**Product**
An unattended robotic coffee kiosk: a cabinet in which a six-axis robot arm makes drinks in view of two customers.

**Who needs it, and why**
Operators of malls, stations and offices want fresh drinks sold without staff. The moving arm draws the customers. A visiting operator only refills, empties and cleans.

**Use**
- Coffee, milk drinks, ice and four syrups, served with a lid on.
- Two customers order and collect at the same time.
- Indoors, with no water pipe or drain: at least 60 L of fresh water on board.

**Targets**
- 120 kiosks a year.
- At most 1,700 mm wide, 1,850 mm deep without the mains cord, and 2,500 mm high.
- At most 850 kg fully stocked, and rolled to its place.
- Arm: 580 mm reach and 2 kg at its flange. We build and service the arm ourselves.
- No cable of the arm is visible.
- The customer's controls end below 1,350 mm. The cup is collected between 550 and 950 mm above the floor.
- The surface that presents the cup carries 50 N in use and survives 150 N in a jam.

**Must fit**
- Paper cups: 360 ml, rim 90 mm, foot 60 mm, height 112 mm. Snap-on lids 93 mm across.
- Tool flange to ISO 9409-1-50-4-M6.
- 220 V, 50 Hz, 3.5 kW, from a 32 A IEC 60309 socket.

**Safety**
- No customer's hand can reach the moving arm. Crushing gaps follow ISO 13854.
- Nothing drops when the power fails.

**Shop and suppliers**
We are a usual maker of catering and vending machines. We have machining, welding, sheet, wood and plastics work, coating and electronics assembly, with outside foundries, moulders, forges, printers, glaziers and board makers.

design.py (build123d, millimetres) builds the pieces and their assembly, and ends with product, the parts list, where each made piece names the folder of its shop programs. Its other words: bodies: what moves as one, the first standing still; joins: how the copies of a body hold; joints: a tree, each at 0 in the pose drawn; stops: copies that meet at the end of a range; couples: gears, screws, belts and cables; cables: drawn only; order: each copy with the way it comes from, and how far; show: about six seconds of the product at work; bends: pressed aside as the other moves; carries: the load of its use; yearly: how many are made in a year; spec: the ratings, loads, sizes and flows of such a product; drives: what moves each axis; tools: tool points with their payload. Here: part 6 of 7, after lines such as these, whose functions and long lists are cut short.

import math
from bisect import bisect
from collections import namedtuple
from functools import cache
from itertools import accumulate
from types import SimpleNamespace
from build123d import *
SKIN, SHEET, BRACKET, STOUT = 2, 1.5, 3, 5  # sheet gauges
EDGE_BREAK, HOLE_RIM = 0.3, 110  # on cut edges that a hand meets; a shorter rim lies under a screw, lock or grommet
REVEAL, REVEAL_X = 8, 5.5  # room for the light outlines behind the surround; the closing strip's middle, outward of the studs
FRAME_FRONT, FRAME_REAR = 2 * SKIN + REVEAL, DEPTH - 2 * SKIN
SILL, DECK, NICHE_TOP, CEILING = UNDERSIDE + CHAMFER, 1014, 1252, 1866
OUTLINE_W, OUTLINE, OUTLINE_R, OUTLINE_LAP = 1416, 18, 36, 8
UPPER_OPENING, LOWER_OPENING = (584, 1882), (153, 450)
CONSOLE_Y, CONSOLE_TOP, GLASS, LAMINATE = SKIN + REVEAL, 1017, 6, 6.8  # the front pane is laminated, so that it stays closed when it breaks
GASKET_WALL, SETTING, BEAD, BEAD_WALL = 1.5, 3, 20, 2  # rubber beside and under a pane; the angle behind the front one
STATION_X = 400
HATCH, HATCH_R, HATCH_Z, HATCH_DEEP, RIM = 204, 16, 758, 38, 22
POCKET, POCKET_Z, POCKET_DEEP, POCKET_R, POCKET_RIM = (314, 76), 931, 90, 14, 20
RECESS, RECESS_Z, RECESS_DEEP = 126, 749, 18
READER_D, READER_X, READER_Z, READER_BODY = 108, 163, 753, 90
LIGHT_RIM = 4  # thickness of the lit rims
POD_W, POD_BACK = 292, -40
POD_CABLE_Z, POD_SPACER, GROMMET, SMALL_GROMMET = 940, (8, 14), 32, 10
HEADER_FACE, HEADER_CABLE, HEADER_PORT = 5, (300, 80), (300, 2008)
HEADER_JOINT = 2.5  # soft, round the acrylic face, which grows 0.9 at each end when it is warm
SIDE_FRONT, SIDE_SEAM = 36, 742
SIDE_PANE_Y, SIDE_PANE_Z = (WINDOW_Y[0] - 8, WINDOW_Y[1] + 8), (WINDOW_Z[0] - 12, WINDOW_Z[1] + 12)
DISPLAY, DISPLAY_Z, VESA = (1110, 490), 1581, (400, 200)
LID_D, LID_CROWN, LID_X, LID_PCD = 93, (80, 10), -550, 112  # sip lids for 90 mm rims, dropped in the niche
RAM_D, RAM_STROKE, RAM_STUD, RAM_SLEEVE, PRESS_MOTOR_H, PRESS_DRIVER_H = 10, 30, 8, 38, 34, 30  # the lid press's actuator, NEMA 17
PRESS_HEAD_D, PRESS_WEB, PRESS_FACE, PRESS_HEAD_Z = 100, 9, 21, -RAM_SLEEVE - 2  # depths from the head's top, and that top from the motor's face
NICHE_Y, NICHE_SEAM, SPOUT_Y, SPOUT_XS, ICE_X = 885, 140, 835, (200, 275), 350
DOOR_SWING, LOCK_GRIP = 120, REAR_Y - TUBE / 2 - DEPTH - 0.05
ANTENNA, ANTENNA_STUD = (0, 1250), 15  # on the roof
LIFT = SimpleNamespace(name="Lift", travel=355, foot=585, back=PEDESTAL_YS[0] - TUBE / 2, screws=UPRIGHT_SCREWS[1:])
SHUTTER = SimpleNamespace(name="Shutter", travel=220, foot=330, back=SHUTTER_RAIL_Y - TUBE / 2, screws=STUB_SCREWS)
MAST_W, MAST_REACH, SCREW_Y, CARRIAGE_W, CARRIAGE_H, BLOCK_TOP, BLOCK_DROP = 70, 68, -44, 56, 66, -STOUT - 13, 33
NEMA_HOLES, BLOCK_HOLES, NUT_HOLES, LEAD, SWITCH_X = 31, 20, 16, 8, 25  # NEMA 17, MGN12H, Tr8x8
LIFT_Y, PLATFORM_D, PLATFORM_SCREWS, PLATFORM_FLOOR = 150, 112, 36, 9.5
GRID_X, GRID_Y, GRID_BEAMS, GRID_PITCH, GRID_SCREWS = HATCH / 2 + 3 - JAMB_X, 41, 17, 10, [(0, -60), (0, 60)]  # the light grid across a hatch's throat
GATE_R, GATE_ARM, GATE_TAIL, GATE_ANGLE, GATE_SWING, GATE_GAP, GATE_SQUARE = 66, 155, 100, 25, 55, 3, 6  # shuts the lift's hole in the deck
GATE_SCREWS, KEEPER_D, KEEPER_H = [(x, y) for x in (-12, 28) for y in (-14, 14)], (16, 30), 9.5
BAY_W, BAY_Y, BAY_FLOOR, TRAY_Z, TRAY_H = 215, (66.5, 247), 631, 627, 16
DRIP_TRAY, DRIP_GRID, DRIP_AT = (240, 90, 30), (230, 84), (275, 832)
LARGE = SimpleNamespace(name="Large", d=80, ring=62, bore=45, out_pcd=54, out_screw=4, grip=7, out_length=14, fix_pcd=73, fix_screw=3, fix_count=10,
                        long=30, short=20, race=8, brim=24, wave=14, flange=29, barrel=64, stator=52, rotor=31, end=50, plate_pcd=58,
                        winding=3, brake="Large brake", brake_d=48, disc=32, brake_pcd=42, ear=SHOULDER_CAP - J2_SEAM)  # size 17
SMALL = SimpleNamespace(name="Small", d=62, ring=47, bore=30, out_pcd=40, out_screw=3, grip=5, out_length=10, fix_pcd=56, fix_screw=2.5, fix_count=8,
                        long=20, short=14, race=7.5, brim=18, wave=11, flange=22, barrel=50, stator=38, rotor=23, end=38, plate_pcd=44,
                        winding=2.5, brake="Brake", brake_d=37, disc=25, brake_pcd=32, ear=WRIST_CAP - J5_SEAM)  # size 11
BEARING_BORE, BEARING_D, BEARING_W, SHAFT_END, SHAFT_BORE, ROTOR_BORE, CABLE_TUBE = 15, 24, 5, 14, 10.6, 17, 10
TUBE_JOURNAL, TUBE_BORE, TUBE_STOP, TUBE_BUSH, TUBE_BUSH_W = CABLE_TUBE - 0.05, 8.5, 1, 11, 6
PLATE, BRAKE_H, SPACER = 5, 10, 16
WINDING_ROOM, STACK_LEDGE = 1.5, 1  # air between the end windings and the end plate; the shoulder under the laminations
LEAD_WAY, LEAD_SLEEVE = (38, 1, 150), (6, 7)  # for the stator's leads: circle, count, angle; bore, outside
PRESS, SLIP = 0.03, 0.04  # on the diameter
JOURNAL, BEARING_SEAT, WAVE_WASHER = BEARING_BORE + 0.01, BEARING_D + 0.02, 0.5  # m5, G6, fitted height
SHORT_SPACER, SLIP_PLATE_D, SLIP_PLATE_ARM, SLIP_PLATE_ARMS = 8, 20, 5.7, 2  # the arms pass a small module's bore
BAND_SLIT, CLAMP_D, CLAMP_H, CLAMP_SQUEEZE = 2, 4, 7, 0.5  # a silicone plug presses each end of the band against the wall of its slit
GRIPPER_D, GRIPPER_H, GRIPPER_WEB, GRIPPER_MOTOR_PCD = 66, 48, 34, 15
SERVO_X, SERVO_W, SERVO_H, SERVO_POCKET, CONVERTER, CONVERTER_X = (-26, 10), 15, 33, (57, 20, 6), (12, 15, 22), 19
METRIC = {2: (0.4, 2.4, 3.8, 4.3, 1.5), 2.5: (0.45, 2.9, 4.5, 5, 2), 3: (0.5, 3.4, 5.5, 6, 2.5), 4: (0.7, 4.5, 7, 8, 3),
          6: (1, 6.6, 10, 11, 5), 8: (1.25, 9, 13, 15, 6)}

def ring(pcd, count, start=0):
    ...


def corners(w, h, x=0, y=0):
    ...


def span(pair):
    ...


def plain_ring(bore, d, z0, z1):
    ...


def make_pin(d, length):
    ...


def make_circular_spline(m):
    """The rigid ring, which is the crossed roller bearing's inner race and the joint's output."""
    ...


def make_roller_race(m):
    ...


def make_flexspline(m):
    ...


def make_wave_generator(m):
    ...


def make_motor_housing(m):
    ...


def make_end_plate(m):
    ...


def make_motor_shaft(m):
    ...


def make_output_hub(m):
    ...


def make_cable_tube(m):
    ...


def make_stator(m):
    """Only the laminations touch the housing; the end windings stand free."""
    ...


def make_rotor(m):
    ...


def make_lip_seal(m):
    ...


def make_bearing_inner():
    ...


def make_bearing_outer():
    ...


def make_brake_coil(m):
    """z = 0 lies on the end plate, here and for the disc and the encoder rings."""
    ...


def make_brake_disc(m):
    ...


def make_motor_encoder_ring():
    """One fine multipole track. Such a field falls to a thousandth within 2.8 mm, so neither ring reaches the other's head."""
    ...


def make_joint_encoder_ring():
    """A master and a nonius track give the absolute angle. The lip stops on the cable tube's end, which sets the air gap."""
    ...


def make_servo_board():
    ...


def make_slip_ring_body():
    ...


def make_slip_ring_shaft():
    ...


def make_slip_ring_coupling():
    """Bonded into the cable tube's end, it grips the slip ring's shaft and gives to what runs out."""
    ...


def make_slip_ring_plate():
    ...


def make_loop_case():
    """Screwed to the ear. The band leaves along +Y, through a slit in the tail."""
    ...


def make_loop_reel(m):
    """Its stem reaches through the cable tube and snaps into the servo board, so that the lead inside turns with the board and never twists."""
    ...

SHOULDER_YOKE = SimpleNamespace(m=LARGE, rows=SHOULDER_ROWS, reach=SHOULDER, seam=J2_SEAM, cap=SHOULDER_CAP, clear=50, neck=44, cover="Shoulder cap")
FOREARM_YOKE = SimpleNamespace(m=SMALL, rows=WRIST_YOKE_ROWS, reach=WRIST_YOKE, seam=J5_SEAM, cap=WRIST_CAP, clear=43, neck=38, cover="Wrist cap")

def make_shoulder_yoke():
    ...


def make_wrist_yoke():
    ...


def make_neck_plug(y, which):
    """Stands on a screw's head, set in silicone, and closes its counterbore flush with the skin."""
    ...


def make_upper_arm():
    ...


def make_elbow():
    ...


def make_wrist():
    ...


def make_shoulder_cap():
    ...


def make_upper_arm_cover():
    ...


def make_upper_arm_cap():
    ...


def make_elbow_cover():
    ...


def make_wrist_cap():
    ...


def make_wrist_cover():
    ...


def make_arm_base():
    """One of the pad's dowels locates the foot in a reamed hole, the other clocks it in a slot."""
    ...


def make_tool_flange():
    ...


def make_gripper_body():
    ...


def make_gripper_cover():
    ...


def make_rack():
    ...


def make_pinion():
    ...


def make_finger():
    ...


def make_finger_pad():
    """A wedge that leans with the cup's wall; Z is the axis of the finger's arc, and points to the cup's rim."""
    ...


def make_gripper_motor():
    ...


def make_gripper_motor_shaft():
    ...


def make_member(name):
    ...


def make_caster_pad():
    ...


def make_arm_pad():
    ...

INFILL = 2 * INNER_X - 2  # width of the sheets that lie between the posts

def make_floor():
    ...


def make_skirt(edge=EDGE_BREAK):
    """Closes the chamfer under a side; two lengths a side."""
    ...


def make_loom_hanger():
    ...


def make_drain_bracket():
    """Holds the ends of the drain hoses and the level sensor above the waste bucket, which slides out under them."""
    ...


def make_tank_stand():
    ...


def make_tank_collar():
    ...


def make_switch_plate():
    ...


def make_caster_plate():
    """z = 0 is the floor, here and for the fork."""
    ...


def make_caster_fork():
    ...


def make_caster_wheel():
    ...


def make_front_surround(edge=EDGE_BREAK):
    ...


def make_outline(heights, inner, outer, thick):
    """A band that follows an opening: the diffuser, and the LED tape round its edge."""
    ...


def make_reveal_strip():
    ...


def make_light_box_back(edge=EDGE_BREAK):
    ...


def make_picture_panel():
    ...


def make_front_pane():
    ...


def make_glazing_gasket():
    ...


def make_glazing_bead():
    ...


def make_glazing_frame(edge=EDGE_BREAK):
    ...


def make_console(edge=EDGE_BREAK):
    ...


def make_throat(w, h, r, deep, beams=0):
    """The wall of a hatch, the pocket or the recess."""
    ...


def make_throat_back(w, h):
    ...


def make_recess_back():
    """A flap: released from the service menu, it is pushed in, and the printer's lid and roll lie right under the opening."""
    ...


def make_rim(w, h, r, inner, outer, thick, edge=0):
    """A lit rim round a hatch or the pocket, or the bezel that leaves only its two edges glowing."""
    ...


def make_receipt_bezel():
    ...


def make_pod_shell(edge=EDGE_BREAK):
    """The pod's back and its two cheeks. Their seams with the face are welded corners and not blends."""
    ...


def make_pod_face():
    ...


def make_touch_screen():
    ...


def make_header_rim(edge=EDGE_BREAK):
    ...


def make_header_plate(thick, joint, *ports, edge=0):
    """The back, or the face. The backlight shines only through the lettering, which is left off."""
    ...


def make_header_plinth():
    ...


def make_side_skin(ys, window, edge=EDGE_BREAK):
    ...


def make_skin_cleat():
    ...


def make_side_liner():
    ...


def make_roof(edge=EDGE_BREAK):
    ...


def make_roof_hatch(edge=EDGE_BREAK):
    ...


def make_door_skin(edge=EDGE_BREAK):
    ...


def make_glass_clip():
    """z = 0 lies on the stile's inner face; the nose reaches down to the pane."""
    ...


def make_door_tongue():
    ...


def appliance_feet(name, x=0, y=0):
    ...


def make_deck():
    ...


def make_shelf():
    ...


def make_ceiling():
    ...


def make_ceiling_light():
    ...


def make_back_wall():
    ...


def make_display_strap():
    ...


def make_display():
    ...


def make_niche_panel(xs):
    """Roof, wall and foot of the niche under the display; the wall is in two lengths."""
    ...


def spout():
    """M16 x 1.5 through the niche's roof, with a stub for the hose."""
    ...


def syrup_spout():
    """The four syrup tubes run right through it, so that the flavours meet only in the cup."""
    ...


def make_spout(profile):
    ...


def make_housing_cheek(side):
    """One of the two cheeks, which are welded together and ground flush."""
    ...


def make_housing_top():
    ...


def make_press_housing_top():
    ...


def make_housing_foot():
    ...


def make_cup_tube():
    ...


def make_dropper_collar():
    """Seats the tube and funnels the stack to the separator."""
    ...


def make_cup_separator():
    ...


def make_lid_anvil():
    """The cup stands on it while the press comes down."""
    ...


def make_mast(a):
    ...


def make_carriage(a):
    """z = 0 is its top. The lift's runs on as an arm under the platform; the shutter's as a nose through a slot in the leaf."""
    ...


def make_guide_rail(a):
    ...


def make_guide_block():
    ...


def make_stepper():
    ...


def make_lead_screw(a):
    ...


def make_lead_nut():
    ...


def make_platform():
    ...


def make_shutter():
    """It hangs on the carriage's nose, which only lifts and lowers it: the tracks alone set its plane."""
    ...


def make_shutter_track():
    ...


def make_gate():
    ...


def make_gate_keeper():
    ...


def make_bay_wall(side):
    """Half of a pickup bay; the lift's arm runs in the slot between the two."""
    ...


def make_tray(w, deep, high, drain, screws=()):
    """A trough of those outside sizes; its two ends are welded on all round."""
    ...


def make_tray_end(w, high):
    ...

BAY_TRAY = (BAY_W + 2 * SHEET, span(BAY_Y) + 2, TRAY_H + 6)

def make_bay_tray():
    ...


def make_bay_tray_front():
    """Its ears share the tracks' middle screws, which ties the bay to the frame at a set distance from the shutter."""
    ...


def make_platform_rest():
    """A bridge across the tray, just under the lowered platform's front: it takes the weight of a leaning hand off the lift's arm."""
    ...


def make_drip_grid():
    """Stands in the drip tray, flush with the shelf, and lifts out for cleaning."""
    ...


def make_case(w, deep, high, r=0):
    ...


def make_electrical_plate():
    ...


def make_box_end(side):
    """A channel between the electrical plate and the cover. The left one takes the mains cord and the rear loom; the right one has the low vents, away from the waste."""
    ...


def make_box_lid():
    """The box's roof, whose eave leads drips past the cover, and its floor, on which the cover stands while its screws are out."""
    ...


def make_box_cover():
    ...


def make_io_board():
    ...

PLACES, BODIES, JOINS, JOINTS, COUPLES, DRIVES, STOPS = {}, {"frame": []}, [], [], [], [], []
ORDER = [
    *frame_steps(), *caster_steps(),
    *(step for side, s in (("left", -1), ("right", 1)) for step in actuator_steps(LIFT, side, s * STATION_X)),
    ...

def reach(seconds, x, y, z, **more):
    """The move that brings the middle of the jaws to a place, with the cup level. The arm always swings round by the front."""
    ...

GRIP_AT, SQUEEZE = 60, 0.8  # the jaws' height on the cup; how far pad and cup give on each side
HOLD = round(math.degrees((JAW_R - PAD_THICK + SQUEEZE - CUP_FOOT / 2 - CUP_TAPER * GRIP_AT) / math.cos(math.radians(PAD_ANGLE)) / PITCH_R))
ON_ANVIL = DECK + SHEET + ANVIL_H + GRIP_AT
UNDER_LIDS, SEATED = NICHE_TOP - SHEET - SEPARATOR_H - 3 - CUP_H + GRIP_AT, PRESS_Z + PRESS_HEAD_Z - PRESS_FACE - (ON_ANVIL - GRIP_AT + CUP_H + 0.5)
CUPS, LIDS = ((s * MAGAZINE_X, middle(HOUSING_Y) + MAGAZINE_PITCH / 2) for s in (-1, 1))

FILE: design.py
SHOW = [
    {"light": True, "seconds": 0.2},
    reach(0.8, -300, 268, 1450, grip=-20), reach(0.5, -385, 215, 1120), reach(0.2, -440, 358, 1100), reach(0.2, *CUPS, 1100),
    reach(0.2, *CUPS, 1180), {"move": {"grip": HOLD}, "seconds": 0.5},  # the separator drops a cup into the jaws
    reach(0.3, *CUPS, 1085), reach(0.1, -521, 342, 1085), reach(0.1, -521, 342, 1120), reach(0.2, -440, 358, 1120), reach(0.2, -385, 215, 1120),
    reach(0.5, -300, 268, 1450), reach(1, 326, 554, 1450), reach(0.5, 450, 600, 1120),
    reach(0.3, ICE_X, SPOUT_Y, 1120), reach(0.3, SPOUT_XS[1], SPOUT_Y, 1120), reach(0.2, 350, 760, 1120),  # ice and syrup, swirled together
    {"move": {"J4": 4, "J6": -14}, "seconds": 0.2}, {"move": {"J4": -4, "J6": 14}, "seconds": 0.3}, {"move": {"J4": 0, "J6": 0}, "seconds": 0.2},
    reach(0.4, SPOUT_XS[0], SPOUT_Y, 1115), {"move": {"right lift": LIFT.travel}, "seconds": 1}, {"move": {"right gate": GATE_SWING}, "seconds": 0.8},  # coffee
    reach(0.3, 450, 600, 1120), reach(0.5, 326, 554, 1450), reach(1.3, -326, 554, 1450), reach(0.5, -450, 600, 1120), reach(0.3, LID_X, 760, 1120),
    reach(0.2, LID_X, SPOUT_Y, 1140), reach(0.3, LID_X, SPOUT_Y, UNDER_LIDS), reach(0.3, LID_X, SPOUT_Y, 1140), reach(0.2, LID_X, 760, 1120),  # a lid drops onto the cup
    reach(0.3, -450, 600, 1120), reach(0.5, -326, 554, 1450), reach(1, 300, 268, 1450), reach(0.5, 385, 215, 1120), reach(0.2, 440, 358, 1120),
    reach(0.2, 521, 342, ON_ANVIL + 5), reach(0.2, *LIDS, ON_ANVIL + 5), reach(0.2, *LIDS, ON_ANVIL),
    {"move": {"lid press": SEATED}, "seconds": 1.3}, {"move": {"lid press": 0}, "seconds": 1.3},  # it stands on the anvil, and the lid is pressed on
    reach(0.2, *LIDS, ON_ANVIL + 5), reach(0.2, 521, 342, ON_ANVIL + 5),
    reach(0.3, 440, 358, 1120), reach(0.2, 385, 215, 1120), reach(0.5, 300, 268, 1450), reach(0.8, -280, 237, 1450, **{"right shutter": SHUTTER.travel}),
    reach(0.5, -STATION_X, LIFT_Y, 1170), reach(0.2, -STATION_X, LIFT_Y, DECK + SHEET + GRIP_AT), {"move": {"grip": -89}, "seconds": 0.8},  # onto the lift
    {"move": {"left lift": LIFT.travel}, "seconds": 1}, reach(0.2, -STATION_X, LIFT_Y, 1170), reach(0.4, -280, 237, 1450),
    {"move": {"J1": 0, "J2": 0, "J3": 0, "J5": 0, "grip": 0, "left gate": GATE_SWING}, "seconds": 0.8}, {"move": {"left shutter": SHUTTER.travel}, "seconds": 0.8},
]
# ---------------------------------------------------------------- list of pieces

ORANGE, GREY, DARK, BLACK, SILVER = "#f0960a paint", "#555555 paint", "#333333 paint", "black paint", "#c9cbd4 paint"
OPAL = "#f2fff6 plastic"
DC01, S235, STAINLESS, ALUMINIUM = "steel DC01", "mild steel S235", "stainless steel 304", "aluminium 6061-T6"
SHEET_ALUMINIUM = "aluminium 5052-H32"


def made(folder, material, finish, **more):
    return {"folder": folder, "material": material, "finish": finish, **more}


def bought(name, finish=None, grams=None, **more):
    return {"bought": name, **({"finish": finish, "grams": grams} if finish else {}), **more}


def thread(male, d, pitch, start, end):
    return {"male": male, "d": d, "pitch": pitch, "from": start, "to": end}


def tapped(d, points, start, end):
    return [thread(False, d, METRIC[d][0], (*p, start), (*p, end)) for p in points]


PIECES = {
    "Front post": made("front_post", S235, DARK),
    "Post": made("post", S235, DARK),
    "Cross rail": made("cross_rail", S235, DARK),
    "Apron rail": made("apron_rail", S235, DARK),
    "Header rail": made("header_rail", S235, DARK),
    "Front side rail": made("front_side_rail", S235, DARK),
    "Deck side rail": made("deck_side_rail", S235, DARK),
    "Rear side rail": made("rear_side_rail", S235, DARK),
    "Skid": made("skid", S235, DARK),
    "Upright": made("upright", S235, DARK),
    "Stub post": made("stub_post", S235, DARK),
    "Pod post": made("pod_post", S235, DARK),
    "Shutter post": made("shutter_post", S235, DARK),
    "Mullion": made("mullion", S235, DARK),
    "Door stile": made("door_stile", S235, ORANGE),
    "Door rail": made("door_rail", S235, ORANGE),
    "Side door stile": made("side_door_stile", S235, ORANGE),
    "Side door rail": made("side_door_rail", S235, ORANGE),
    "Pod neck": made("pod_neck", S235, GREY),
    "Pod spacer": made("pod_spacer", S235, GREY),
    "Caster pad": made("caster_pad", S235, DARK),
    "Arm pad": made("arm_pad", S235, DARK),
    "Floor": made("floor", DC01, DARK),
    "Skirt": made("skirt", DC01, DARK),
    "Side liner": made("side_liner", DC01, GREY),
    "Back wall": made("back_wall", DC01, GREY),
    "Ceiling": made("ceiling", DC01, DARK),
    "Display strap": made("display_strap", DC01, DARK),
    "Front surround": made("front_surround", DC01, ORANGE),
    "Light box back": made("light_box_back", DC01, DARK),
    "Glazing frame": made("glazing_frame", DC01, BLACK),
    "Glazing bead": made("glazing_bead", "aluminium 6063-T6", BLACK),
    "Console": made("console", DC01, GREY),
    "Pod shell": made("pod_shell", DC01, GREY),
    "Pod face": made("pod_face", DC01, GREY),
    "Header rim": made("header_rim", DC01, GREY),
    "Roof": made("roof", DC01, ORANGE),
    "Roof hatch": made("roof_hatch", DC01, ORANGE),
    "Door skin": made("door_skin", DC01, ORANGE),
    "Door tongue": made("door_tongue", DC01, ORANGE),
    "Skin cleat": made("skin_cleat", DC01, ORANGE),
    "Loom hanger": made("loom_hanger", DC01, DARK),
    "Drain bracket": made("drain_bracket", DC01, DARK),
    "Tank stand": made("tank_stand", DC01, DARK),
    "Tank collar": made("tank_collar", DC01, DARK),
    "Switch plate": made("switch_plate", DC01, DARK),
    "Housing top": made("housing_top", DC01, GREY),
    "Press housing top": made("press_housing_top", DC01, GREY),
    "Press bracket": made("press_bracket", DC01, GREY),
    "Press head": made("press_head", ALUMINIUM, "aluminium", threads=tapped(6, [(0, 0)], 0, -PRESS_WEB)),
    "Lid chute": made("lid_chute", DC01, GREY),
    "Housing foot": made("housing_foot", DC01, GREY),
    "Shutter": made("shutter", SHEET_ALUMINIUM, DARK),
    "Shutter track": made("shutter_track", "acetal (POM)", "black plastic"),
    "Left housing cheek": made("left_housing_cheek", DC01, GREY),
    "Right housing cheek": made("right_housing_cheek", DC01, GREY),
    "Front side skin": made("front_side_skin", DC01, ORANGE),
    "Rear side skin": made("rear_side_skin", DC01, ORANGE),
    "Hatch throat": made("hatch_throat", DC01, GREY),
    "Pocket wall": made("pocket_wall", DC01, GREY),
    "Recess wall": made("recess_wall", DC01, GREY),
    "Pocket back": made("pocket_back", DC01, GREY),
    "Recess back": made("recess_back", DC01, GREY),
    "Long niche panel": made("long_niche_panel", DC01, GREY),
    "Short niche panel": made("short_niche_panel", DC01, GREY),
    "Header back": made("header_back", DC01, GREY),
    "Header face": made("header_face", "acrylic", "#4d4b4a plastic"),
    "Header plinth": made("header_plinth", "acrylic", "black plastic"),
    "Reveal strip": made("reveal_strip", "acrylic", "black plastic"),
    "Picture panel": made("picture_panel", "acrylic", "#2b231c plastic"),
    "Upper diffuser": made("upper_diffuser", "acrylic", OPAL),
    "Lower diffuser": made("lower_diffuser", "acrylic", OPAL),
    "Hatch light rim": made("hatch_light_rim", "acrylic", OPAL),
    "Hatch bezel": made("hatch_bezel", DC01, GREY),
    "Pocket light rim": made("pocket_light_rim", "acrylic", OPAL),
    "Pocket bezel": made("pocket_bezel", DC01, GREY),
    "Receipt bezel": made("receipt_bezel", STAINLESS, STAINLESS),
    "Deck": made("deck", STAINLESS, STAINLESS),
    "Shelf": made("shelf", STAINLESS, STAINLESS),
    "Left bay wall": made("left_bay_wall", STAINLESS, STAINLESS),
    "Right bay wall": made("right_bay_wall", STAINLESS, STAINLESS),
    "Bay tray": made("bay_tray", STAINLESS, STAINLESS),
    "Drip tray": made("drip_tray", STAINLESS, STAINLESS),
    "Bay tray end": made("bay_tray_end", STAINLESS, STAINLESS),
    "Bay tray front": made("bay_tray_front", STAINLESS, STAINLESS),
    "Platform rest": made("platform_rest", STAINLESS, STAINLESS),
    "Drip tray end": made("drip_tray_end", STAINLESS, STAINLESS),
    "Drip grid": made("drip_grid", STAINLESS, STAINLESS),
    "Gate": made("gate", STAINLESS, STAINLESS),
    "Gate keeper": made("gate_keeper", STAINLESS, STAINLESS),
    "Lid anvil": made("lid_anvil", STAINLESS, STAINLESS),
    "Spout": made("spout", STAINLESS, STAINLESS, threads=[thread(True, 16, 1.5, (0, 0, 3), (0, 0, 13))]),
    "Syrup spout": made("syrup_spout", STAINLESS, STAINLESS, threads=[thread(True, 16, 1.5, (0, 0, 3), (0, 0, 13))]),
    "Cup tube": made("cup_tube", "acrylic", "#a9b1c6 plastic"),
    "Dropper collar": made("dropper_collar", "ABS", "black plastic"),
    "Platform": made("platform", "acetal (POM)", "black plastic"),
    "Electrical plate": made("electrical_plate", "galvanised steel DX51D", "zinc steel"),
    "Left box end": made("left_box_end", DC01, GREY),
    "Right box end": made("right_box_end", DC01, GREY),
    "Box lid": made("box_lid", DC01, GREY),
    "Box cover": made("box_cover", "galvanised steel DX51D", "zinc steel"),
    "IO board": made("io_board", "FR4", "green plastic"),
    "Servo board": made("servo_board", "FR4", "green plastic"),
    "Lift mast": made("lift_mast", SHEET_ALUMINIUM, "aluminium"),
    "Lift carriage": made("lift_carriage", SHEET_ALUMINIUM, "aluminium"),
    "Shutter mast": made("shutter_mast", SHEET_ALUMINIUM, "aluminium"),
    "Shutter carriage": made("shutter_carriage", SHEET_ALUMINIUM, "aluminium"),
    "Arm base": made("arm_base", ALUMINIUM, SILVER),
    "Shoulder yoke": made("shoulder_yoke", "aluminium A356", SILVER),
    "Upper arm": made("upper_arm", "aluminium A356", SILVER),
    "Elbow": made("elbow", "aluminium A356", SILVER),
    "Wrist yoke": made("wrist_yoke", "aluminium A356", SILVER),
    "Wrist": made("wrist", "aluminium A356", SILVER),
    "Shoulder cap": made("shoulder_cap", "PA12", SILVER),
    "Upper arm cover": made("upper_arm_cover", "PA12", SILVER),
    "Upper arm cap": made("upper_arm_cap", "PA12", SILVER),
    "Elbow cover": made("elbow_cover", "PA12", SILVER),
    "Wrist cap": made("wrist_cap", "PA12", SILVER),
    "Wrist cover": made("wrist_cover", "PA12", SILVER),
    "Shoulder plug left": made("shoulder_plug_left", "PA12", SILVER),
    "Shoulder plug right": made("shoulder_plug_right", "PA12", SILVER),
    "Shoulder plug front right": made("shoulder_plug_front_right", "PA12", SILVER),
    "Shoulder plug front left": made("shoulder_plug_front_left", "PA12", SILVER),
    "Wrist plug left": made("wrist_plug_left", "PA12", SILVER),
    "Wrist plug right": made("wrist_plug_right", "PA12", SILVER),
    "Wrist plug front right": made("wrist_plug_front_right", "PA12", SILVER),
    "Wrist plug front left": made("wrist_plug_front_left", "PA12", SILVER),
    "Tool flange": made("tool_flange", ALUMINIUM, "aluminium"),
    "Large motor housing": made("large_motor_housing", ALUMINIUM, "aluminium"),
    "Large end plate": made("large_end_plate", ALUMINIUM, "aluminium"),
    "Large output hub": made("large_output_hub", ALUMINIUM, "aluminium"),
    "Large motor shaft": made("large_motor_shaft", "alloy steel 42CrMo4", "blackened steel"),
    "Large cable tube": made("large_cable_tube", STAINLESS, STAINLESS),
    "Small motor housing": made("small_motor_housing", ALUMINIUM, "aluminium"),
    "Small end plate": made("small_end_plate", ALUMINIUM, "aluminium"),
    "Small output hub": made("small_output_hub", ALUMINIUM, "aluminium"),
    "Small motor shaft": made("small_motor_shaft", "alloy steel 42CrMo4", "blackened steel"),
    "Small cable tube": made("small_cable_tube", STAINLESS, STAINLESS),
    "Slip ring plate": made("slip_ring_plate", SHEET_ALUMINIUM, "aluminium"),
    "Service loop case": made("service_loop_case", "PA12", "white plastic"),
    "Large service loop reel": made("large_service_loop_reel", "PA12", "white plastic"),
    "Small service loop reel": made("small_service_loop_reel", "PA12", "white plastic"),
    "Gripper body": made("gripper_body", ALUMINIUM, "aluminium"),
    "Gripper cover": made("gripper_cover", STAINLESS, STAINLESS),
    "Rack": made("rack", "brass C360", "brass"),
    "Pinion": made("pinion", "stainless steel 303", STAINLESS),
    "Finger": made("finger", STAINLESS, STAINLESS),
    "Upper LED tape": bought("self-adhesive LED tape 8 mm, 24 V 23 W", "white plastic", 95),
    "Lower LED tape": bought("self-adhesive LED tape 8 mm, 24 V 15 W", "white plastic", 60),
    "Hatch LED tape": bought("self-adhesive LED frame 24 V 4 W", "white plastic", 12),
    "Pocket LED tape": bought("self-adhesive LED frame 24 V 3 W", "white plastic", 12),
    "Cup separator": bought("scroll-cam cup separator for 90 mm rims, 24 V 6 W", "black plastic", 420),
    "Lift stepper": bought("NEMA 17 stepper 24 V 1.2 A 0.4 N m with spring-applied brake 0.4 N m, lead screw Tr8x8 x 431 and nut", BLACK, 460, threads=tapped(3, corners(NEMA_HOLES, NEMA_HOLES), 0, -6)),
    "Lift lead screw": bought("NEMA 17 stepper 24 V 1.2 A 0.4 N m with spring-applied brake 0.4 N m, lead screw Tr8x8 x 431 and nut", STAINLESS, 151),
    "Lift lead nut": bought("NEMA 17 stepper 24 V 1.2 A 0.4 N m with spring-applied brake 0.4 N m, lead screw Tr8x8 x 431 and nut", "brass", 12),
    "Lift guide rail": bought("stainless ball guide MGN12H x 405", STAINLESS, 263),
    "Lift guide block": bought("stainless ball guide MGN12H x 405", STAINLESS, 54, threads=[thread(False, 3, 0.5, (x, BLOCK_TOP, z), (x, BLOCK_TOP + 4, z)) for x, z in corners(BLOCK_HOLES, BLOCK_HOLES)]),
    "Shutter stepper": bought("NEMA 17 stepper 24 V 1.2 A 0.4 N m with spring-applied brake 0.4 N m, lead screw Tr8x8 x 296 and nut", BLACK, 460, threads=tapped(3, corners(NEMA_HOLES, NEMA_HOLES), 0, -6)),
    "Shutter lead screw": bought("NEMA 17 stepper 24 V 1.2 A 0.4 N m with spring-applied brake 0.4 N m, lead screw Tr8x8 x 296 and nut", STAINLESS, 106),
    "Shutter lead nut": bought("NEMA 17 stepper 24 V 1.2 A 0.4 N m with spring-applied brake 0.4 N m, lead screw Tr8x8 x 296 and nut", "brass", 12),
    "Shutter guide rail": bought("stainless ball guide MGN12H x 270", STAINLESS, 175),

    "Shutter guide block": bought("stainless ball guide MGN12H x 270", STAINLESS, 54, threads=[thread(False, 3, 0.5, (x, BLOCK_TOP, z), (x, BLOCK_TOP + 4, z)) for x, z in corners(BLOCK_HOLES, BLOCK_HOLES)]),
    "Large circular spline": bought("strain wave reducer size 17, 100:1, hat type with crossed roller bearing", "steel", 225, threads=tapped(LARGE.out_screw, ring(LARGE.out_pcd, 6), 0, -9)),
    "Large roller race": bought("strain wave reducer size 17, 100:1, hat type with crossed roller bearing", "steel", 215),
    "Large flexspline": bought("strain wave reducer size 17, 100:1, hat type with crossed roller bearing", "steel", 60),
    "Large wave generator": bought("strain wave reducer size 17, 100:1, hat type with crossed roller bearing", "steel", 70),
    "Large stator": bought("frameless servo motor 52 x 20, 48 V 160 W 0.5 N m", "copper", 150),
    "Large rotor": bought("frameless servo motor 52 x 20, 48 V 160 W 0.5 N m", "blackened steel", 70),
    "Large lip seal": bought("rotary lip seal 62 x 80 x 3.3 NBR, from the gear maker", "black rubber", 6, material="rubber NBR"),
    "Small circular spline": bought("strain wave reducer size 11, 100:1, hat type with crossed roller bearing", "steel", 115, threads=tapped(SMALL.out_screw, ring(SMALL.out_pcd, 6), 0, -9)),
    "Small roller race": bought("strain wave reducer size 11, 100:1, hat type with crossed roller bearing", "steel", 75),
    "Small flexspline": bought("strain wave reducer size 11, 100:1, hat type with crossed roller bearing", "steel", 38),
    "Small wave generator": bought("strain wave reducer size 11, 100:1, hat type with crossed roller bearing", "steel", 22),
    "Small stator": bought("frameless servo motor 38 x 14, 48 V 50 W 0.12 N m", "copper", 62),
    "Small rotor": bought("frameless servo motor 38 x 14, 48 V 50 W 0.12 N m", "blackened steel", 19),
    "Small lip seal": bought("rotary lip seal 47 x 62 x 3.3 NBR, from the gear maker", "black rubber", 4, material="rubber NBR"),
    "Bearing outer ring": bought("BEARING 6802"),
    "Bearing inner ring": bought("BEARING 6802"),
    "Wave washer": bought("wave spring washer 20 x 23.6 x 0.2, free height 1.5", "blackened steel", 0.2, material="spring steel"),
    "Lead sleeve": bought("insulating sleeve bush 6 x 7 x 3.5", "white plastic", 0.1, material="PA6"),
    "Tube bush": bought("dry-running polymer sleeve bearing 10 x 11 x 6, 3 m/s", "yellow plastic", 0.15, material="acetal (POM)"),
    "Slip ring body": bought("capsule slip ring 12.5 x 20 in aluminium with collar and side outlet, 12 ways of 2 A, gold on gold, 0.14 mm2 PTFE leads", "aluminium", 7),
    "Slip ring shaft": bought("capsule slip ring 12.5 x 20 in aluminium with collar and side outlet, 12 ways of 2 A, gold on gold, 0.14 mm2 PTFE leads", "aluminium", 2),
    "Slip ring coupling": bought("silicone sleeve 4.5 x 8.5 x 6, 50 Shore A", "white rubber", 0.3, material="silicone"),
    "Lead clamp": bought("silicone cord 4 x 7, 60 Shore A", "red rubber", 0.1, material="silicone"),
    "Brake coil": bought("spring-applied brake 37 x 10, 48 V 4 W 0.32 N m", "blackened steel", 48),
    "Brake disc": bought("spring-applied brake 37 x 10, 48 V 4 W 0.32 N m", "steel", 7),
    "Large brake coil": bought("spring-applied brake 48 x 10, 48 V 6 W 0.62 N m", "blackened steel", 85),
    "Large brake disc": bought("spring-applied brake 48 x 10, 48 V 6 W 0.62 N m", "steel", 13),
    "Motor encoder ring": bought("multipole encoder ring 37 x 13.5, 42 pole pairs of 2.56 mm", "blackened steel", 14),
    "Joint encoder ring": bought("nonius encoder ring 29.4 x 10, 32 and 31 pole pairs", "blackened steel", 8),
    "Finger pad": bought("self-adhesive wedge strip 18 x 3 to 5, 12 long, food grade", "grey rubber", 1, material="rubber EPDM"),
    "Gripper motor": bought("CAN bus servo 36 x 15 x 33 with steel gears and encoder, 12 V 6 W, 0.45 N m rated, 1.8 N m at stall", "steel", 45, threads=tapped(2.5, ring(GRIPPER_MOTOR_PCD, 2), 0, -6)),
    "Gripper motor shaft": bought("CAN bus servo 36 x 15 x 33 with steel gears and encoder, 12 V 6 W, 0.45 N m rated, 1.8 N m at stall", "steel", 2),
    "Gripper converter": bought("potted step-down converter 48 V to 12 V 1 A, with bus sockets and 120 ohm CAN terminator", "black plastic", 8),
    "Caster plate": bought("levelling caster, 75 mm wheel, 500 kg", "blackened steel", 500),
    "Caster fork": bought("levelling caster, 75 mm wheel, 500 kg", "aluminium", 650),
    "Caster wheel": bought("levelling caster, 75 mm wheel, 500 kg", "#3c3c3c plastic", 170),
    "Front pane": bought("laminated glass 1410 x 846 x 6.8 (3 + 0.76 PVB + 3), EN 356 class P1A", "clear", 18900, material="glass"),
    "Side pane": bought("tempered glass 865 x 638 x 6", "clear", 8300, material="glass"),
    "Glazing gasket": bought("glazing channel 9.8 x 20 for 6.8 mm glass, 1410 long", "black rubber", 134, material="rubber EPDM"),
    "Setting block": bought("self-adhesive setting block 80 x 12 x 3", "black rubber", 3, material="rubber EPDM"),
    "Glass clip": bought("glass retaining clip, 14 mm offset", "black plastic", 7, material="PA6"),
    "Touch screen": bought("15 inch open-frame touch screen, HDMI and USB, 12 V 15 W", "#f4f3ee plastic", 1900),
    "Display": bought("48 inch bar LCD 220 V 90 W, VESA 400 x 200", "#2b231c plastic", 12000, threads=tapped(6, corners(*VESA), 0, -12)),
    "Ceiling light": bought("LED panel 420 x 430, 24 V 18 W", OPAL, 1100),
    "Header LED board": bought("self-adhesive LED backlight 24 V 20 W", "white plastic", 450),
    "Header seal": bought("double-sided foam glazing tape 5 x 2.5", "#4d4b4a plastic", 15, material="foam"),
    "Card reader": bought("contactless card reader, USB 5 V 1 W", "black plastic", 170, threads=[thread(True, READER_BODY, 2, (0, 0, 0), (0, 0, -30))]),
    "Card reader window": bought("contactless card reader, USB 5 V 1 W", "#9fb8d0 plastic", 5),
    "Code reader": bought("QR code reader, USB 5 V 2 W", "black plastic", 170, threads=[thread(True, READER_BODY, 2, (0, 0, 0), (0, 0, -30))]),
    "Code reader window": bought("QR code reader, USB 5 V 2 W", "white plastic", 5),
    "Receipt printer": bought("kiosk receipt printer 58 mm, drop-in roll under a top lid, 12 V 24 W", "black plastic", 600),
    "Lid dispenser": bought("scroll-cam lid separator for 90 mm cups, with empty sensor, 24 V 6 W", "#555555 plastic", 420),
    "Press actuator": bought("captive linear stepper NEMA 17 with encoder and RS-485 driver, stroke 30, self-locking lead 2, 24 V 14 W 150 N", BLACK, 340, threads=tapped(3, corners(NEMA_HOLES, NEMA_HOLES), 0, 6)),
    "Press ram": bought("captive linear stepper NEMA 17 with encoder and RS-485 driver, stroke 30, self-locking lead 2, 24 V 14 W 150 N", STAINLESS, 35, threads=[thread(True, 6, 1, (0, 0, PRESS_HEAD_Z), (0, 0, PRESS_HEAD_Z - RAM_STUD))]),
    "Cup": bought("paper cup 360 ml, rim 90", "white plastic", 12, material="card", prop=True),
    "Coffee machine": bought("built-in bean-to-cup machine with remote spout and rinse cycle, 220 V 2000 W with thermostat and thermal fuse", BLACK, 47500, threads=tapped(6, appliance_feet("Coffee machine"), 0, 14)),
    "Ice maker": bought("ice dispenser 90 kg a day, 3.5 kg store, 220 V 650 W", STAINLESS, 42000, threads=tapped(6, appliance_feet("Ice maker"), 0, 14)),
    "Syrup unit": bought("four-channel syrup pump unit with load cells, 220 V 100 W", STAINLESS, 16000, threads=tapped(6, appliance_feet("Syrup unit"), 0, 14)),
    "Syrup bottle": bought("syrup bottle 750 ml, full", "#8a4b16 plastic", 1400),
    "Water bottle": bought("water bottle 19 L, full", "#7fb2dd plastic", 19700),
    "Transfer tank": bought("transfer tank 5 L with level switch and overflow stub, full", "white plastic", 5400),
    "Waste bucket": bought("waste tub 400 x 300 x 240, 27 L", "grey plastic", 1200),
    "Grounds bin": bought("grounds bin", "black plastic", 2200),
    "Milk fridge": bought("milk fridge 16 L, 2 to 6 C, 220 V 70 W", BLACK, 16000),
    "Water pump": bought("self-priming diaphragm water pump with check valves and pressure switch, 24 V 30 W 5 bar", "black plastic", 1300),
    "Manifold": bought("push-fit manifold, five ports of 6 mm, with blanking plugs", "white plastic", 50, material="acetal (POM)"),
    "Leak sensor": bought("self-adhesive leak sensor 24 V", "white plastic", 25),
    "Drain": bought("drain fitting M12 with sealing washer and 8 mm barb", STAINLESS, 14, threads=[thread(True, 12, 1, (0, 0, 0), (0, 0, -12))]),
    "Hand sensor": bought("light grid receiver, 17 beams at 10 mm, NPN, 24 V 1 W", "black plastic", 90),
    "Hand sensor emitter": bought("light grid emitter, 17 beams at 10 mm, 24 V 1 W", "black plastic", 90),
    "Cup sensor": bought("photoelectric sensor M12 with background suppression, 24 V", STAINLESS, 20, threads=[thread(True, 12, 1, (0, 0, 0), (0, 0, -30))]),
    "Gate motor": bought("NEMA 17 stepper 24 V 1.2 A with sealed, self-locking worm gearbox 30:1, 3 N m", BLACK, 520, threads=tapped(4, GATE_SCREWS, 0, -9)),
    "Gate shaft": bought("NEMA 17 stepper 24 V 1.2 A with sealed, self-locking worm gearbox 30:1, 3 N m", STAINLESS, 25, threads=tapped(4, [(0, 0)], SHEET + GATE_GAP + BRACKET - 0.2, SHEET + GATE_GAP - 8)),
    "Gate switch": bought("inductive safety switch M12, two channels, 24 V", STAINLESS, 25, threads=[thread(True, 12, 1, (0, 0, 0), (0, 0, -30))]),
    "Gate sensor": bought("inductive proximity sensor M12, 24 V", STAINLESS, 20, threads=[thread(True, 12, 1, (0, 0, 0), (0, 0, -30))]),
    "Waste sensor": bought("ultrasonic level sensor M12, 24 V", STAINLESS, 20, threads=[thread(True, 12, 1, (0, 0, 0), (0, 0, -30))]),
    "Shutter switch": bought("inductive safety switch 26 x 36 x 13, side sensing to 10 mm on all metals, two channels, 24 V", "yellow plastic", 30),
    "Safety edge": bought("pressure-sensitive safety edge 7 x 35 x 232, trips at 15 N, 8k2", "#333333 plastic", 55, material="rubber EPDM"),
    "Slot brush": bought("self-adhesive brush strip 40 x 356, nylon bristles 30 long", "black plastic", 16, material="PA6", flexible=True),
    "Limit switch": bought("inductive proximity sensor 12 x 28, 4 mm on all metals, 24 V", "yellow plastic", 8),
    "Lead screw bush": bought("flanged sintered bronze bush 8 x 10 x 6", "brass", 2, material="sintered bronze"),
    "Grommet": bought("grommet 32 x 26 for 1.5 mm", "black rubber", 4, material="rubber EPDM"),
    "Panel grommet": bought("grommet 32 x 26 for 2 mm", "black rubber", 4, material="rubber EPDM"),
    "Small grommet": bought("grommet 10 x 4.5 for 1.5 mm", "black rubber", 1, material="rubber EPDM"),
    "Roof grommet": bought("grommet 10 x 4.5 for 2 mm", "black rubber", 1, material="rubber EPDM"),
    "Cord grommet": bought("grommet 40 x 14 for 2 mm", "black rubber", 9, material="rubber EPDM"),
    "Mullion grommet": bought("grommet 40 x 34 for 2 mm", "black rubber", 5, material="rubber EPDM"),
    "Loom entry": bought("brush grommet 64 x 92 for 1.5 mm", "black rubber", 10, material="rubber EPDM"),
    "Plate entry": bought("brush grommet 64 x 92 for 2 mm", "black rubber", 10, material="rubber EPDM"),
    "Toothed washer": bought("toothed lock washer DIN 6798 A 4.3", "zinc steel", 0.2),
    "DIN rail": bought("DIN rail 35 x 7.5 x 302", "zinc steel", 104),
    "Leakage breaker": bought("RCBO 2-pole 32 A 30 mA, main switch and fuse, in an insulated IP65 box with lockable clear flap and two cable glands", "white plastic", 520),
    "Mains terminals": bought("fused terminal blocks 220 V, L N PE, with DIN rail clip", "grey plastic", 300),
    "Safety relay": bought("configurable two-channel safety relay 24 V, 28 inputs, four safe outputs of 2 A, with DIN rail clip", "yellow plastic", 280),
    "Contactor": bought("two-pole DC contactor 20 A with mirror contact, coil 24 V, with DIN rail clip", "grey plastic", 380),
    "DC terminals": bought("fused terminal blocks 24 V and 12 V, with DIN rail clip", "grey plastic", 350),
    "Supply 48 V": bought("power supply 220 V to 48 V 480 W, with DIN rail clip", "grey plastic", 1500),
    "Supply 24 V": bought("power supply 220 V to 24 V 480 W, with DIN rail clip", "grey plastic", 1500),
    "Supply 12 V": bought("power supply 220 V to 12 V 120 W, with DIN rail clip", "grey plastic", 600),
    "Industrial PC": bought("fanless industrial PC with three HDMI ports, 12 V 30 W, with DIN rail clip", "black plastic", 1300),
    "Router": bought("4G router 12 V 5 W, with DIN rail clip", "black plastic", 250),
    "Antenna": bought("4G puck antenna 54 x 16, IP67, M12 stud, with 3 m of coax and SMA plug", "black plastic", 130, threads=[thread(True, 12, 1, (0, 0, 0), (0, 0, -ANTENNA_STUD))]),
    "Arm controller": bought("six-axis motion controller with terminated CAN, soft start and brake chopper, 48 V, with DIN rail clip", "black plastic", 1100),
    "Earth lug": bought("earth ring terminal M4", "brass", 0.5),
    "Fan": bought("fan 120 x 38 with filter, 24 V 7 W, 230 m3/h", "black plastic", 280, material="PBT-GF30"),
    "Stop button": bought("emergency stop button 22 mm, two NC contacts", "red plastic", 70, threads=[thread(True, 22, 1.5, (0, 0, 0), (0, 0, -16))]),
    "Inlet gland": bought("cable gland M22 for 10 to 14 mm with strain relief", "black plastic", 25, threads=[thread(True, 22, 1.5, (0, 0, 0), (0, 0, -12))]),
    "Mains plug": bought("mains plug IEC 60309, 220 V 32 A, L N PE", "blue plastic", 220),
    "Door switch": bought("inductive safety door switch 24 V", "yellow plastic", 30),
    "Hinge post leaf": bought("weld-on hinge 80 mm with 120 degree stop", DARK, 130, material=S235),
    "Hinge door leaf": bought("weld-on hinge 80 mm with 120 degree stop", ORANGE, 120, material=S235),
    "Flap hinge wall leaf": bought("weld-on spring hinge 60 mm, self-closing, with 100 degree stop", GREY, 30, material=S235),
    "Flap hinge flap leaf": bought("weld-on spring hinge 60 mm, self-closing, with 100 degree stop", GREY, 18, material=S235),
    "Side hinge post leaf": bought("weld-on hinge leaf 80 x 8, two knuckles", DARK, 25, material=S235),
    "Side hinge door leaf": bought("weld-on hinge leaf 40 x 8, one knuckle", ORANGE, 20, material=S235),
    "Side hinge pin": bought("drive-in hinge pin 5 x 78, knurled under the head", "blackened steel", 13),
    "Hinge shim": bought("bronze thrust washers 5.2 x 8, pack of 2.9", "brass", 0.7, material="phosphor bronze"),
    "Guard lock": bought("guard lock: spring-locked solenoid bolt 24 V 5 W, with ejector, hand release and two NC contacts", "red plastic", 300),
    "Guard lock bolt": bought("guard lock: spring-locked solenoid bolt 24 V 5 W, with ejector, hand release and two NC contacts", STAINLESS, 7),
    "Flap lock": bought("cabinet lock: spring-locked solenoid bolt 24 V 5 W, with two NC door contacts", "zinc steel", 140),
    "Flap lock bolt": bought("cabinet lock: spring-locked solenoid bolt 24 V 5 W, with two NC door contacts", STAINLESS, 13),
    "Lock body": bought("quarter-turn cam lock M22 with key", "chrome", 70, threads=[thread(True, 22, 1.5, (0, 0, 0), (0, 0, -40))]),
    "Lock core": bought("quarter-turn cam lock M22 with key", "chrome", 35, threads=tapped(4, [(0, 0)], LOCK_GRIP, LOCK_GRIP + 8)),
    "Lock cam": bought("quarter-turn cam lock M22 with key", "zinc steel", 35),
    "Ring nut M22": bought("lock nut M22 x 1.5", "zinc steel", 10, threads=[thread(False, 22, 1.5, (0, 0, 0), (0, 0, 5))]),
    "Ring nut M90": bought("knurled ring nut M90 x 2", "black plastic", 20, threads=[thread(False, READER_BODY, 2, (0, 0, 0), (0, 0, 8))]),
    "Spacer": bought("hex spacer M2.5 x 16, male and female", "brass", 2, threads=[thread(True, 2.5, 0.45, (0, 0, 0), (0, 0, -4)), *tapped(2.5, [(0, 0)], SPACER, SPACER - 6)]),
    "Short spacer": bought("aluminium hex spacer M2.5 x 8, male and female", "aluminium", 0.4, threads=[thread(True, 2.5, 0.45, (0, 0, 0), (0, 0, -6)), *tapped(2.5, [(0, 0)], SHORT_SPACER, SHORT_SPACER - 6)]),
    "Weld stud M4x10": bought("weld stud ISO 13918 PT M4 x 10", "steel", 1, material=S235, threads=[thread(True, 4, 0.7, (0, 0, 1), (0, 0, 10))]),
    "Weld stud M6x20": bought("weld stud ISO 13918 PT M6 x 20", "steel", 4, material=S235, threads=[thread(True, 6, 1, (0, 0, 1), (0, 0, 20))]),
    "Clinch nut M2.5": bought("CLINCH M2.5"),
    "Clinch nut M4": bought("CLINCH M4"),
    "Clinch nut M6": bought("CLINCH M6"),
    "Rivet nut M4": bought("blind rivet nut M4, closed end, flush head, A2", STAINLESS, 2, material=STAINLESS, threads=tapped(4, [(0, 0)], -2.5, -11.5)),
    "Flange nut M4": bought("serrated flange nut DIN 6923 M4", "zinc steel", 1.5, threads=tapped(4, [(0, 0)], 0, 4.6)),
    "Flange nut M6": bought("serrated flange nut DIN 6923 M6", "zinc steel", 3.5, threads=tapped(6, [(0, 0)], 0, 6)),
    "Flange bolt M6x60": bought("serrated flange bolt DIN 6921 M6 x 60", "zinc steel", 17, threads=[thread(True, 6, 1, (0, 0, -42), (0, 0, -60))]),
    "Thin nut M12": bought("ISO4035 M12x1"),
    "Thin nut M16": bought("ISO4035 M16x1.5"),
    "Dowel 3x8": bought("ISO2338 3x8"),
    "Dowel 6x14": bought("ISO2338 6x14"),
    "Button screw M2.5x6": bought("ISO7380 M2.5x6", material=STAINLESS),
    "Button screw M4x10": bought("ISO7380 M4x10", material=STAINLESS),
    "Button screw M4x12": bought("ISO7380 M4x12", material=STAINLESS),
    "Button screw M4x20": bought("ISO7380 M4x20", material=STAINLESS),
    "Button screw M4x6": bought("ISO7380 M4x6", material=STAINLESS),
    "Button screw M4x8": bought("ISO7380 M4x8", material=STAINLESS),
    "Screw M2.5x10": bought("ISO4762 M2.5x10"),
    "Screw M2.5x14": bought("ISO4762 M2.5x14"),
    "Screw M2.5x20": bought("ISO4762 M2.5x20"),
    "Screw M2.5x8": bought("ISO4762 M2.5x8", material=STAINLESS),
    "Screw M2x12": bought("ISO4762 M2x12"),
    "Screw M3x10": bought("ISO4762 M3x10"),
    "Screw M3x20": bought("ISO4762 M3x20"),
    "Screw M3x30": bought("ISO4762 M3x30"),
    "Screw M3x6": bought("ISO4762 M3x6", material=STAINLESS),
    "Screw M3x8": bought("ISO4762 M3x8", material=STAINLESS),
    "Screw M4x14": bought("ISO4762 M4x14"),
    "Screw M6x12": bought("ISO4762 M6x12"),
    "Screw M6x20": bought("ISO4762 M6x20", material=STAINLESS),
    "Screw M6x30": bought("ISO4762 M6x30", material=STAINLESS),
    "Screw M8x16": bought("ISO4762 M8x16"),
    "Tapping screw 4.2x13": bought("TAPPING 4.2x13", material=STAINLESS),
    "Tapping screw 4.2x9.5": bought("TAPPING 4.2x9.5", material=STAINLESS),
    "Tapping screw 4.8x13": bought("TAPPING 4.8x13", material=STAINLESS),
}


def copies(piece, shape):
    return [at * shape for at in PLACES[piece]]


if __name__ == "__main__":
    assembly = Compound(children=[
        *copies("Front post", make_member("Front post")),  # Front post
        *copies("Post", make_member("Post")),  # Post
        *copies("Cross rail", make_member("Cross rail")),  # Cross rail
        *copies("Apron rail", make_member("Apron rail")),  # Apron rail
        *copies("Header rail", make_member("Header rail")),  # Header rail
        *copies("Front side rail", make_member("Front side rail")),  # Front side rail
        *copies("Deck side rail", make_member("Deck side rail")),  # Deck side rail
        *copies("Rear side rail", make_member("Rear side rail")),  # Rear side rail
        *copies("Skid", make_member("Skid")),  # Skid
        *copies("Upright", make_member("Upright")),  # Upright
        *copies("Stub post", make_member("Stub post")),  # Stub post
        *copies("Pod post", make_member("Pod post")),  # Pod post
        *copies("Shutter post", make_member("Shutter post")),  # Shutter post
        *copies("Mullion", make_member("Mullion")),  # Mullion
        *copies("Door stile", make_member("Door stile")),  # Door stile
        *copies("Door rail", make_member("Door rail")),  # Door rail
        *copies("Side door stile", make_member("Side door stile")),  # Side door stile
        *copies("Side door rail", make_member("Side door rail")),  # Side door rail
        *copies("Pod neck", make_member("Pod neck")),  # Pod neck
        *copies("Pod spacer", plain_ring(*POD_SPACER, POD_BACK, CONSOLE_Y)),  # Pod spacer
        *copies("Caster pad", make_caster_pad()),  # Caster pad
        *copies("Arm pad", make_arm_pad()),  # Arm pad
        *copies("Floor", make_floor()),  # Floor
        *copies("Skirt", make_skirt()),  # Skirt
        *copies("Side liner", make_side_liner()),  # Side liner
        *copies("Back wall", make_back_wall()),  # Back wall
        *copies("Ceiling", make_ceiling()),  # Ceiling
        *copies("Display strap", make_display_strap()),  # Display strap
        *copies("Front surround", make_front_surround()),  # Front surround
        *copies("Light box back", make_light_box_back()),  # Light box back
        *copies("Glazing frame", make_glazing_frame()),  # Glazing frame
        *copies("Glazing bead", make_glazing_bead()),  # Glazing bead
        *copies("Console", make_console()),  # Console
        *copies("Pod shell", make_pod_shell()),  # Pod shell
        *copies("Pod face", make_pod_face()),  # Pod face
        *copies("Header rim", make_header_rim()),  # Header rim
        *copies("Roof", make_roof()),  # Roof
        *copies("Roof hatch", make_roof_hatch()),  # Roof hatch
        *copies("Door skin", make_door_skin()),  # Door skin
        *copies("Door tongue", make_door_tongue()),  # Door tongue
        *copies("Skin cleat", make_skin_cleat()),  # Skin cleat
        *copies("Loom hanger", make_loom_hanger()),  # Loom hanger
        *copies("Drain bracket", make_drain_bracket()),  # Drain bracket
        *copies("Tank stand", make_tank_stand()),  # Tank stand
        *copies("Tank collar", make_tank_collar()),  # Tank collar
        *copies("Switch plate", make_switch_plate()),  # Switch plate
        *copies("Housing top", make_housing_top()),  # Housing top
        *copies("Press housing top", make_press_housing_top()),  # Press housing top
        *copies("Housing foot", make_housing_foot()),  # Housing foot
        *copies("Shutter", make_shutter()),  # Shutter
        *copies("Shutter track", make_shutter_track()),  # Shutter track
        *copies("Left housing cheek", make_housing_cheek(-1)),  # Left housing cheek
        *copies("Right housing cheek", make_housing_cheek(1)),  # Right housing cheek
        *copies("Front side skin", make_side_skin((SIDE_FRONT, SIDE_SEAM - 1), True)),  # Front side skin
        *copies("Rear side skin", make_side_skin((SIDE_SEAM + 1, FRAME_REAR), False)),  # Rear side skin
        *copies("Hatch throat", make_throat(HATCH, HATCH, HATCH_R, HATCH_DEEP, GRID_BEAMS)),  # Hatch throat
        *copies("Pocket wall", make_throat(*POCKET, POCKET_R, POCKET_DEEP)),  # Pocket wall
        *copies("Recess wall", make_throat(RECESS, RECESS, POCKET_R, RECESS_DEEP)),  # Recess wall
        *copies("Pocket back", make_throat_back(*POCKET)),  # Pocket back
        *copies("Recess back", make_recess_back()),  # Recess back
        *copies("Long niche panel", make_niche_panel((-INFILL / 2, NICHE_SEAM - 0.25))),  # Long niche panel
        *copies("Short niche panel", make_niche_panel((NICHE_SEAM + 0.25, INFILL / 2))),  # Short niche panel
        *copies("Header back", make_header_plate(SHEET, 0, HEADER_PORT, edge=EDGE_BREAK)),  # Header back
        *copies("Header face", make_header_plate(HEADER_FACE, HEADER_JOINT)),  # Header face
        *copies("Header plinth", make_header_plinth()),  # Header plinth
        *copies("Reveal strip", make_reveal_strip()),  # Reveal strip
        *copies("Picture panel", make_picture_panel()),  # Picture panel
        *copies("Upper diffuser", make_outline(UPPER_OPENING, -OUTLINE, OUTLINE_LAP, REVEAL)),  # Upper diffuser
        *copies("Upper LED tape", make_outline(UPPER_OPENING, OUTLINE_LAP, OUTLINE_LAP + 2, REVEAL)),  # Upper LED tape
        *copies("Lower diffuser", make_outline(LOWER_OPENING, -OUTLINE, OUTLINE_LAP, REVEAL)),  # Lower diffuser
        *copies("Lower LED tape", make_outline(LOWER_OPENING, OUTLINE_LAP, OUTLINE_LAP + 2, REVEAL)),  # Lower LED tape
        *copies("Hatch light rim", make_rim(HATCH, HATCH, HATCH_R, 0, RIM, LIGHT_RIM)),  # Hatch light rim
        *copies("Hatch LED tape", make_rim(HATCH, HATCH, HATCH_R, 6, RIM - 6, 1)),  # Hatch LED tape
        *copies("Hatch bezel", make_rim(HATCH, HATCH, HATCH_R, 4, RIM - 4, SHEET, EDGE_BREAK)),  # Hatch bezel
        *copies("Pocket light rim", make_rim(*POCKET, POCKET_R, 0, POCKET_RIM, LIGHT_RIM)),  # Pocket light rim
        *copies("Pocket LED tape", make_rim(*POCKET, POCKET_R, 6, POCKET_RIM - 6, 1)),  # Pocket LED tape
        *copies("Pocket bezel", make_rim(*POCKET, POCKET_R, 4, POCKET_RIM - 4, SHEET, EDGE_BREAK)),  # Pocket bezel
        *copies("Receipt bezel", make_receipt_bezel()),  # Receipt bezel
        *copies("Deck", make_deck()),  # Deck
        *copies("Shelf", make_shelf()),  # Shelf
        *copies("Left bay wall", make_bay_wall(-1)),  # Left bay wall
        *copies("Right bay wall", make_bay_wall(1)),  # Right bay wall
        *copies("Bay tray", make_bay_tray()),  # Bay tray
        *copies("Drip tray", make_tray(*DRIP_TRAY, (0, 0))),  # Drip tray
        *copies("Bay tray end", make_tray_end(BAY_TRAY[0], TRAY_H)),  # Bay tray end
        *copies("Bay tray front", make_bay_tray_front()),  # Bay tray front
        *copies("Platform rest", make_platform_rest()),  # Platform rest
        *copies("Drip tray end", make_tray_end(*DRIP_TRAY[::2])),  # Drip tray end
        *copies("Drip grid", make_drip_grid()),  # Drip grid
        *copies("Gate", make_gate()),  # Gate
        *copies("Gate keeper", make_gate_keeper()),  # Gate keeper
        *copies("Lid anvil", make_lid_anvil()),  # Lid anvil
        *copies("Spout", make_spout(spout())),  # Spout
        *copies("Syrup spout", make_spout(syrup_spout())),  # Syrup spout
        *copies("Cup tube", make_cup_tube()),  # Cup tube
        *copies("Dropper collar", make_dropper_collar()),  # Dropper collar
        *copies("Cup separator", make_cup_separator()),  # Cup separator
        *copies("Platform", make_platform()),  # Platform
        *copies("Electrical plate", make_electrical_plate()),  # Electrical plate
        *copies("Left box end", make_box_end(1)),  # Left box end
        *copies("Right box end", make_box_end(-1)),  # Right box end
        *copies("Box lid", make_box_lid()),  # Box lid
        *copies("Box cover", make_box_cover()),  # Box cover
        *copies("IO board", make_io_board()),  # IO board
        *copies("Servo board", make_servo_board()),  # Servo board
        *copies("Lift mast", make_mast(LIFT)),  # Lift mast
        *copies("Lift carriage", make_carriage(LIFT)),  # Lift carriage
        *copies("Lift stepper", make_stepper()),  # Lift stepper
        *copies("Lift lead screw", make_lead_screw(LIFT)),  # Lift lead screw
        *copies("Lift lead nut", make_lead_nut()),  # Lift lead nut
        *copies("Lift guide rail", make_guide_rail(LIFT)),  # Lift guide rail
        *copies("Lift guide block", make_guide_block()),  # Lift guide block
        *copies("Shutter mast", make_mast(SHUTTER)),  # Shutter mast
        *copies("Shutter carriage", make_carriage(SHUTTER)),  # Shutter carriage
        *copies("Shutter stepper", make_stepper()),  # Shutter stepper
        *copies("Shutter lead screw", make_lead_screw(SHUTTER)),  # Shutter lead screw
        *copies("Shutter lead nut", make_lead_nut()),  # Shutter lead nut
        *copies("Shutter guide rail", make_guide_rail(SHUTTER)),  # Shutter guide rail
        *copies("Shutter guide block", make_guide_block()),  # Shutter guide block
        *copies("Arm base", make_arm_base()),  # Arm base
        *copies("Shoulder yoke", make_shoulder_yoke()),  # Shoulder yoke
        *copies("Upper arm", make_upper_arm()),  # Upper arm
        *copies("Elbow", make_elbow()),  # Elbow
        *copies("Wrist yoke", make_wrist_yoke()),  # Wrist yoke
        *copies("Wrist", make_wrist()),  # Wrist
        *copies("Shoulder cap", make_shoulder_cap()),  # Shoulder cap
        *copies("Upper arm cover", make_upper_arm_cover()),  # Upper arm cover
        *copies("Upper arm cap", make_upper_arm_cap()),  # Upper arm cap
        *copies("Elbow cover", make_elbow_cover()),  # Elbow cover
        *copies("Wrist cap", make_wrist_cap()),  # Wrist cap
        *copies("Wrist cover", make_wrist_cover()),  # Wrist cover
        *copies("Shoulder plug left", make_neck_plug(SHOULDER_YOKE, "left")),  # Shoulder plug left
        *copies("Shoulder plug right", make_neck_plug(SHOULDER_YOKE, "right")),  # Shoulder plug right
        *copies("Shoulder plug front right", make_neck_plug(SHOULDER_YOKE, "front right")),  # Shoulder plug front right
        *copies("Shoulder plug front left", make_neck_plug(SHOULDER_YOKE, "front left")),  # Shoulder plug front left
        *copies("Wrist plug left", make_neck_plug(FOREARM_YOKE, "left")),  # Wrist plug left
        *copies("Wrist plug right", make_neck_plug(FOREARM_YOKE, "right")),  # Wrist plug right
        *copies("Wrist plug front right", make_neck_plug(FOREARM_YOKE, "front right")),  # Wrist plug front right
        *copies("Wrist plug front left", make_neck_plug(FOREARM_YOKE, "front left")),  # Wrist plug front left
        *copies("Tool flange", make_tool_flange()),  # Tool flange
        *copies("Large motor housing", make_motor_housing(LARGE)),  # Large motor housing
        *copies("Large end plate", make_end_plate(LARGE)),  # Large end plate
        *copies("Large output hub", make_output_hub(LARGE)),  # Large output hub
        *copies("Large motor shaft", make_motor_shaft(LARGE)),  # Large motor shaft
        *copies("Large cable tube", make_cable_tube(LARGE)),  # Large cable tube
        *copies("Large circular spline", make_circular_spline(LARGE)),  # Large circular spline
        *copies("Large roller race", make_roller_race(LARGE)),  # Large roller race
        *copies("Large flexspline", make_flexspline(LARGE)),  # Large flexspline

        *copies("Large wave generator", make_wave_generator(LARGE)),  # Large wave generator
        *copies("Large stator", make_stator(LARGE)),  # Large stator
        *copies("Large rotor", make_rotor(LARGE)),  # Large rotor
        *copies("Large lip seal", make_lip_seal(LARGE)),  # Large lip seal
        *copies("Small motor housing", make_motor_housing(SMALL)),  # Small motor housing
        *copies("Small end plate", make_end_plate(SMALL)),  # Small end plate
        *copies("Small output hub", make_output_hub(SMALL)),  # Small output hub
        *copies("Small motor shaft", make_motor_shaft(SMALL)),  # Small motor shaft
        *copies("Small cable tube", make_cable_tube(SMALL)),  # Small cable tube
        *copies("Small circular spline", make_circular_spline(SMALL)),  # Small circular spline
        *copies("Small roller race", make_roller_race(SMALL)),  # Small roller race
        *copies("Small flexspline", make_flexspline(SMALL)),  # Small flexspline
        *copies("Small wave generator", make_wave_generator(SMALL)),  # Small wave generator
        *copies("Small stator", make_stator(SMALL)),  # Small stator
        *copies("Small rotor", make_rotor(SMALL)),  # Small rotor
        *copies("Small lip seal", make_lip_seal(SMALL)),  # Small lip seal
        *copies("Bearing outer ring", make_bearing_outer()),  # Bearing outer ring
        *copies("Bearing inner ring", make_bearing_inner()),  # Bearing inner ring
        *copies("Wave washer", plain_ring(20, 23.6, -WAVE_WASHER, 0)),  # Wave washer
        *copies("Lead sleeve", plain_ring(*LEAD_SLEEVE, WINDING_ROOM - PLATE, 0)),  # Lead sleeve
        *copies("Tube bush", plain_ring(CABLE_TUBE, TUBE_BUSH + 2 * PRESS, 0, TUBE_BUSH_W)),  # Tube bush
        *copies("Slip ring body", make_slip_ring_body()),  # Slip ring body
        *copies("Slip ring shaft", make_slip_ring_shaft()),  # Slip ring shaft
        *copies("Slip ring coupling", make_slip_ring_coupling()),  # Slip ring coupling
        *copies("Slip ring plate", make_slip_ring_plate()),  # Slip ring plate
        *copies("Service loop case", make_loop_case()),  # Service loop case
        *copies("Large service loop reel", make_loop_reel(LARGE)),  # Large service loop reel
        *copies("Small service loop reel", make_loop_reel(SMALL)),  # Small service loop reel
        *copies("Lead clamp", make_pin(CLAMP_D, CLAMP_H)),  # Lead clamp
        *copies("Brake coil", make_brake_coil(SMALL)),  # Brake coil
        *copies("Brake disc", make_brake_disc(SMALL)),  # Brake disc
        *copies("Large brake coil", make_brake_coil(LARGE)),  # Large brake coil
        *copies("Large brake disc", make_brake_disc(LARGE)),  # Large brake disc
        *copies("Motor encoder ring", make_motor_encoder_ring()),  # Motor encoder ring
        *copies("Joint encoder ring", make_joint_encoder_ring()),  # Joint encoder ring
        *copies("Gripper body", make_gripper_body()),  # Gripper body
        *copies("Gripper cover", make_gripper_cover()),  # Gripper cover
        *copies("Rack", make_rack()),  # Rack
        *copies("Pinion", make_pinion()),  # Pinion
        *copies("Finger", make_finger()),  # Finger
        *copies("Finger pad", make_finger_pad()),  # Finger pad
        *copies("Gripper motor", make_gripper_motor()),  # Gripper motor
        *copies("Gripper motor shaft", make_gripper_motor_shaft()),  # Gripper motor shaft
        *copies("Gripper converter", make_case(*CONVERTER, 1)),  # Gripper converter
        *copies("Caster plate", make_caster_plate()),  # Caster plate
        *copies("Caster fork", make_caster_fork()),  # Caster fork
        *copies("Caster wheel", make_caster_wheel()),  # Caster wheel
        *copies("Front pane", make_front_pane()),  # Front pane
        *copies("Side pane", make_case(span(SIDE_PANE_Z), span(SIDE_PANE_Y), GLASS)),  # Side pane
        *copies("Glazing gasket", make_glazing_gasket()),  # Glazing gasket
        *copies("Setting block", make_case(2 * GLASS, 80, SETTING)),  # Setting block
        *copies("Glass clip", make_glass_clip()),  # Glass clip
        *copies("Touch screen", make_touch_screen()),  # Touch screen
        *copies("Display", make_display()),  # Display
        *copies("Ceiling light", make_ceiling_light()),  # Ceiling light
        *copies("Header LED board", make_case(1400, 120, 4)),  # Header LED board
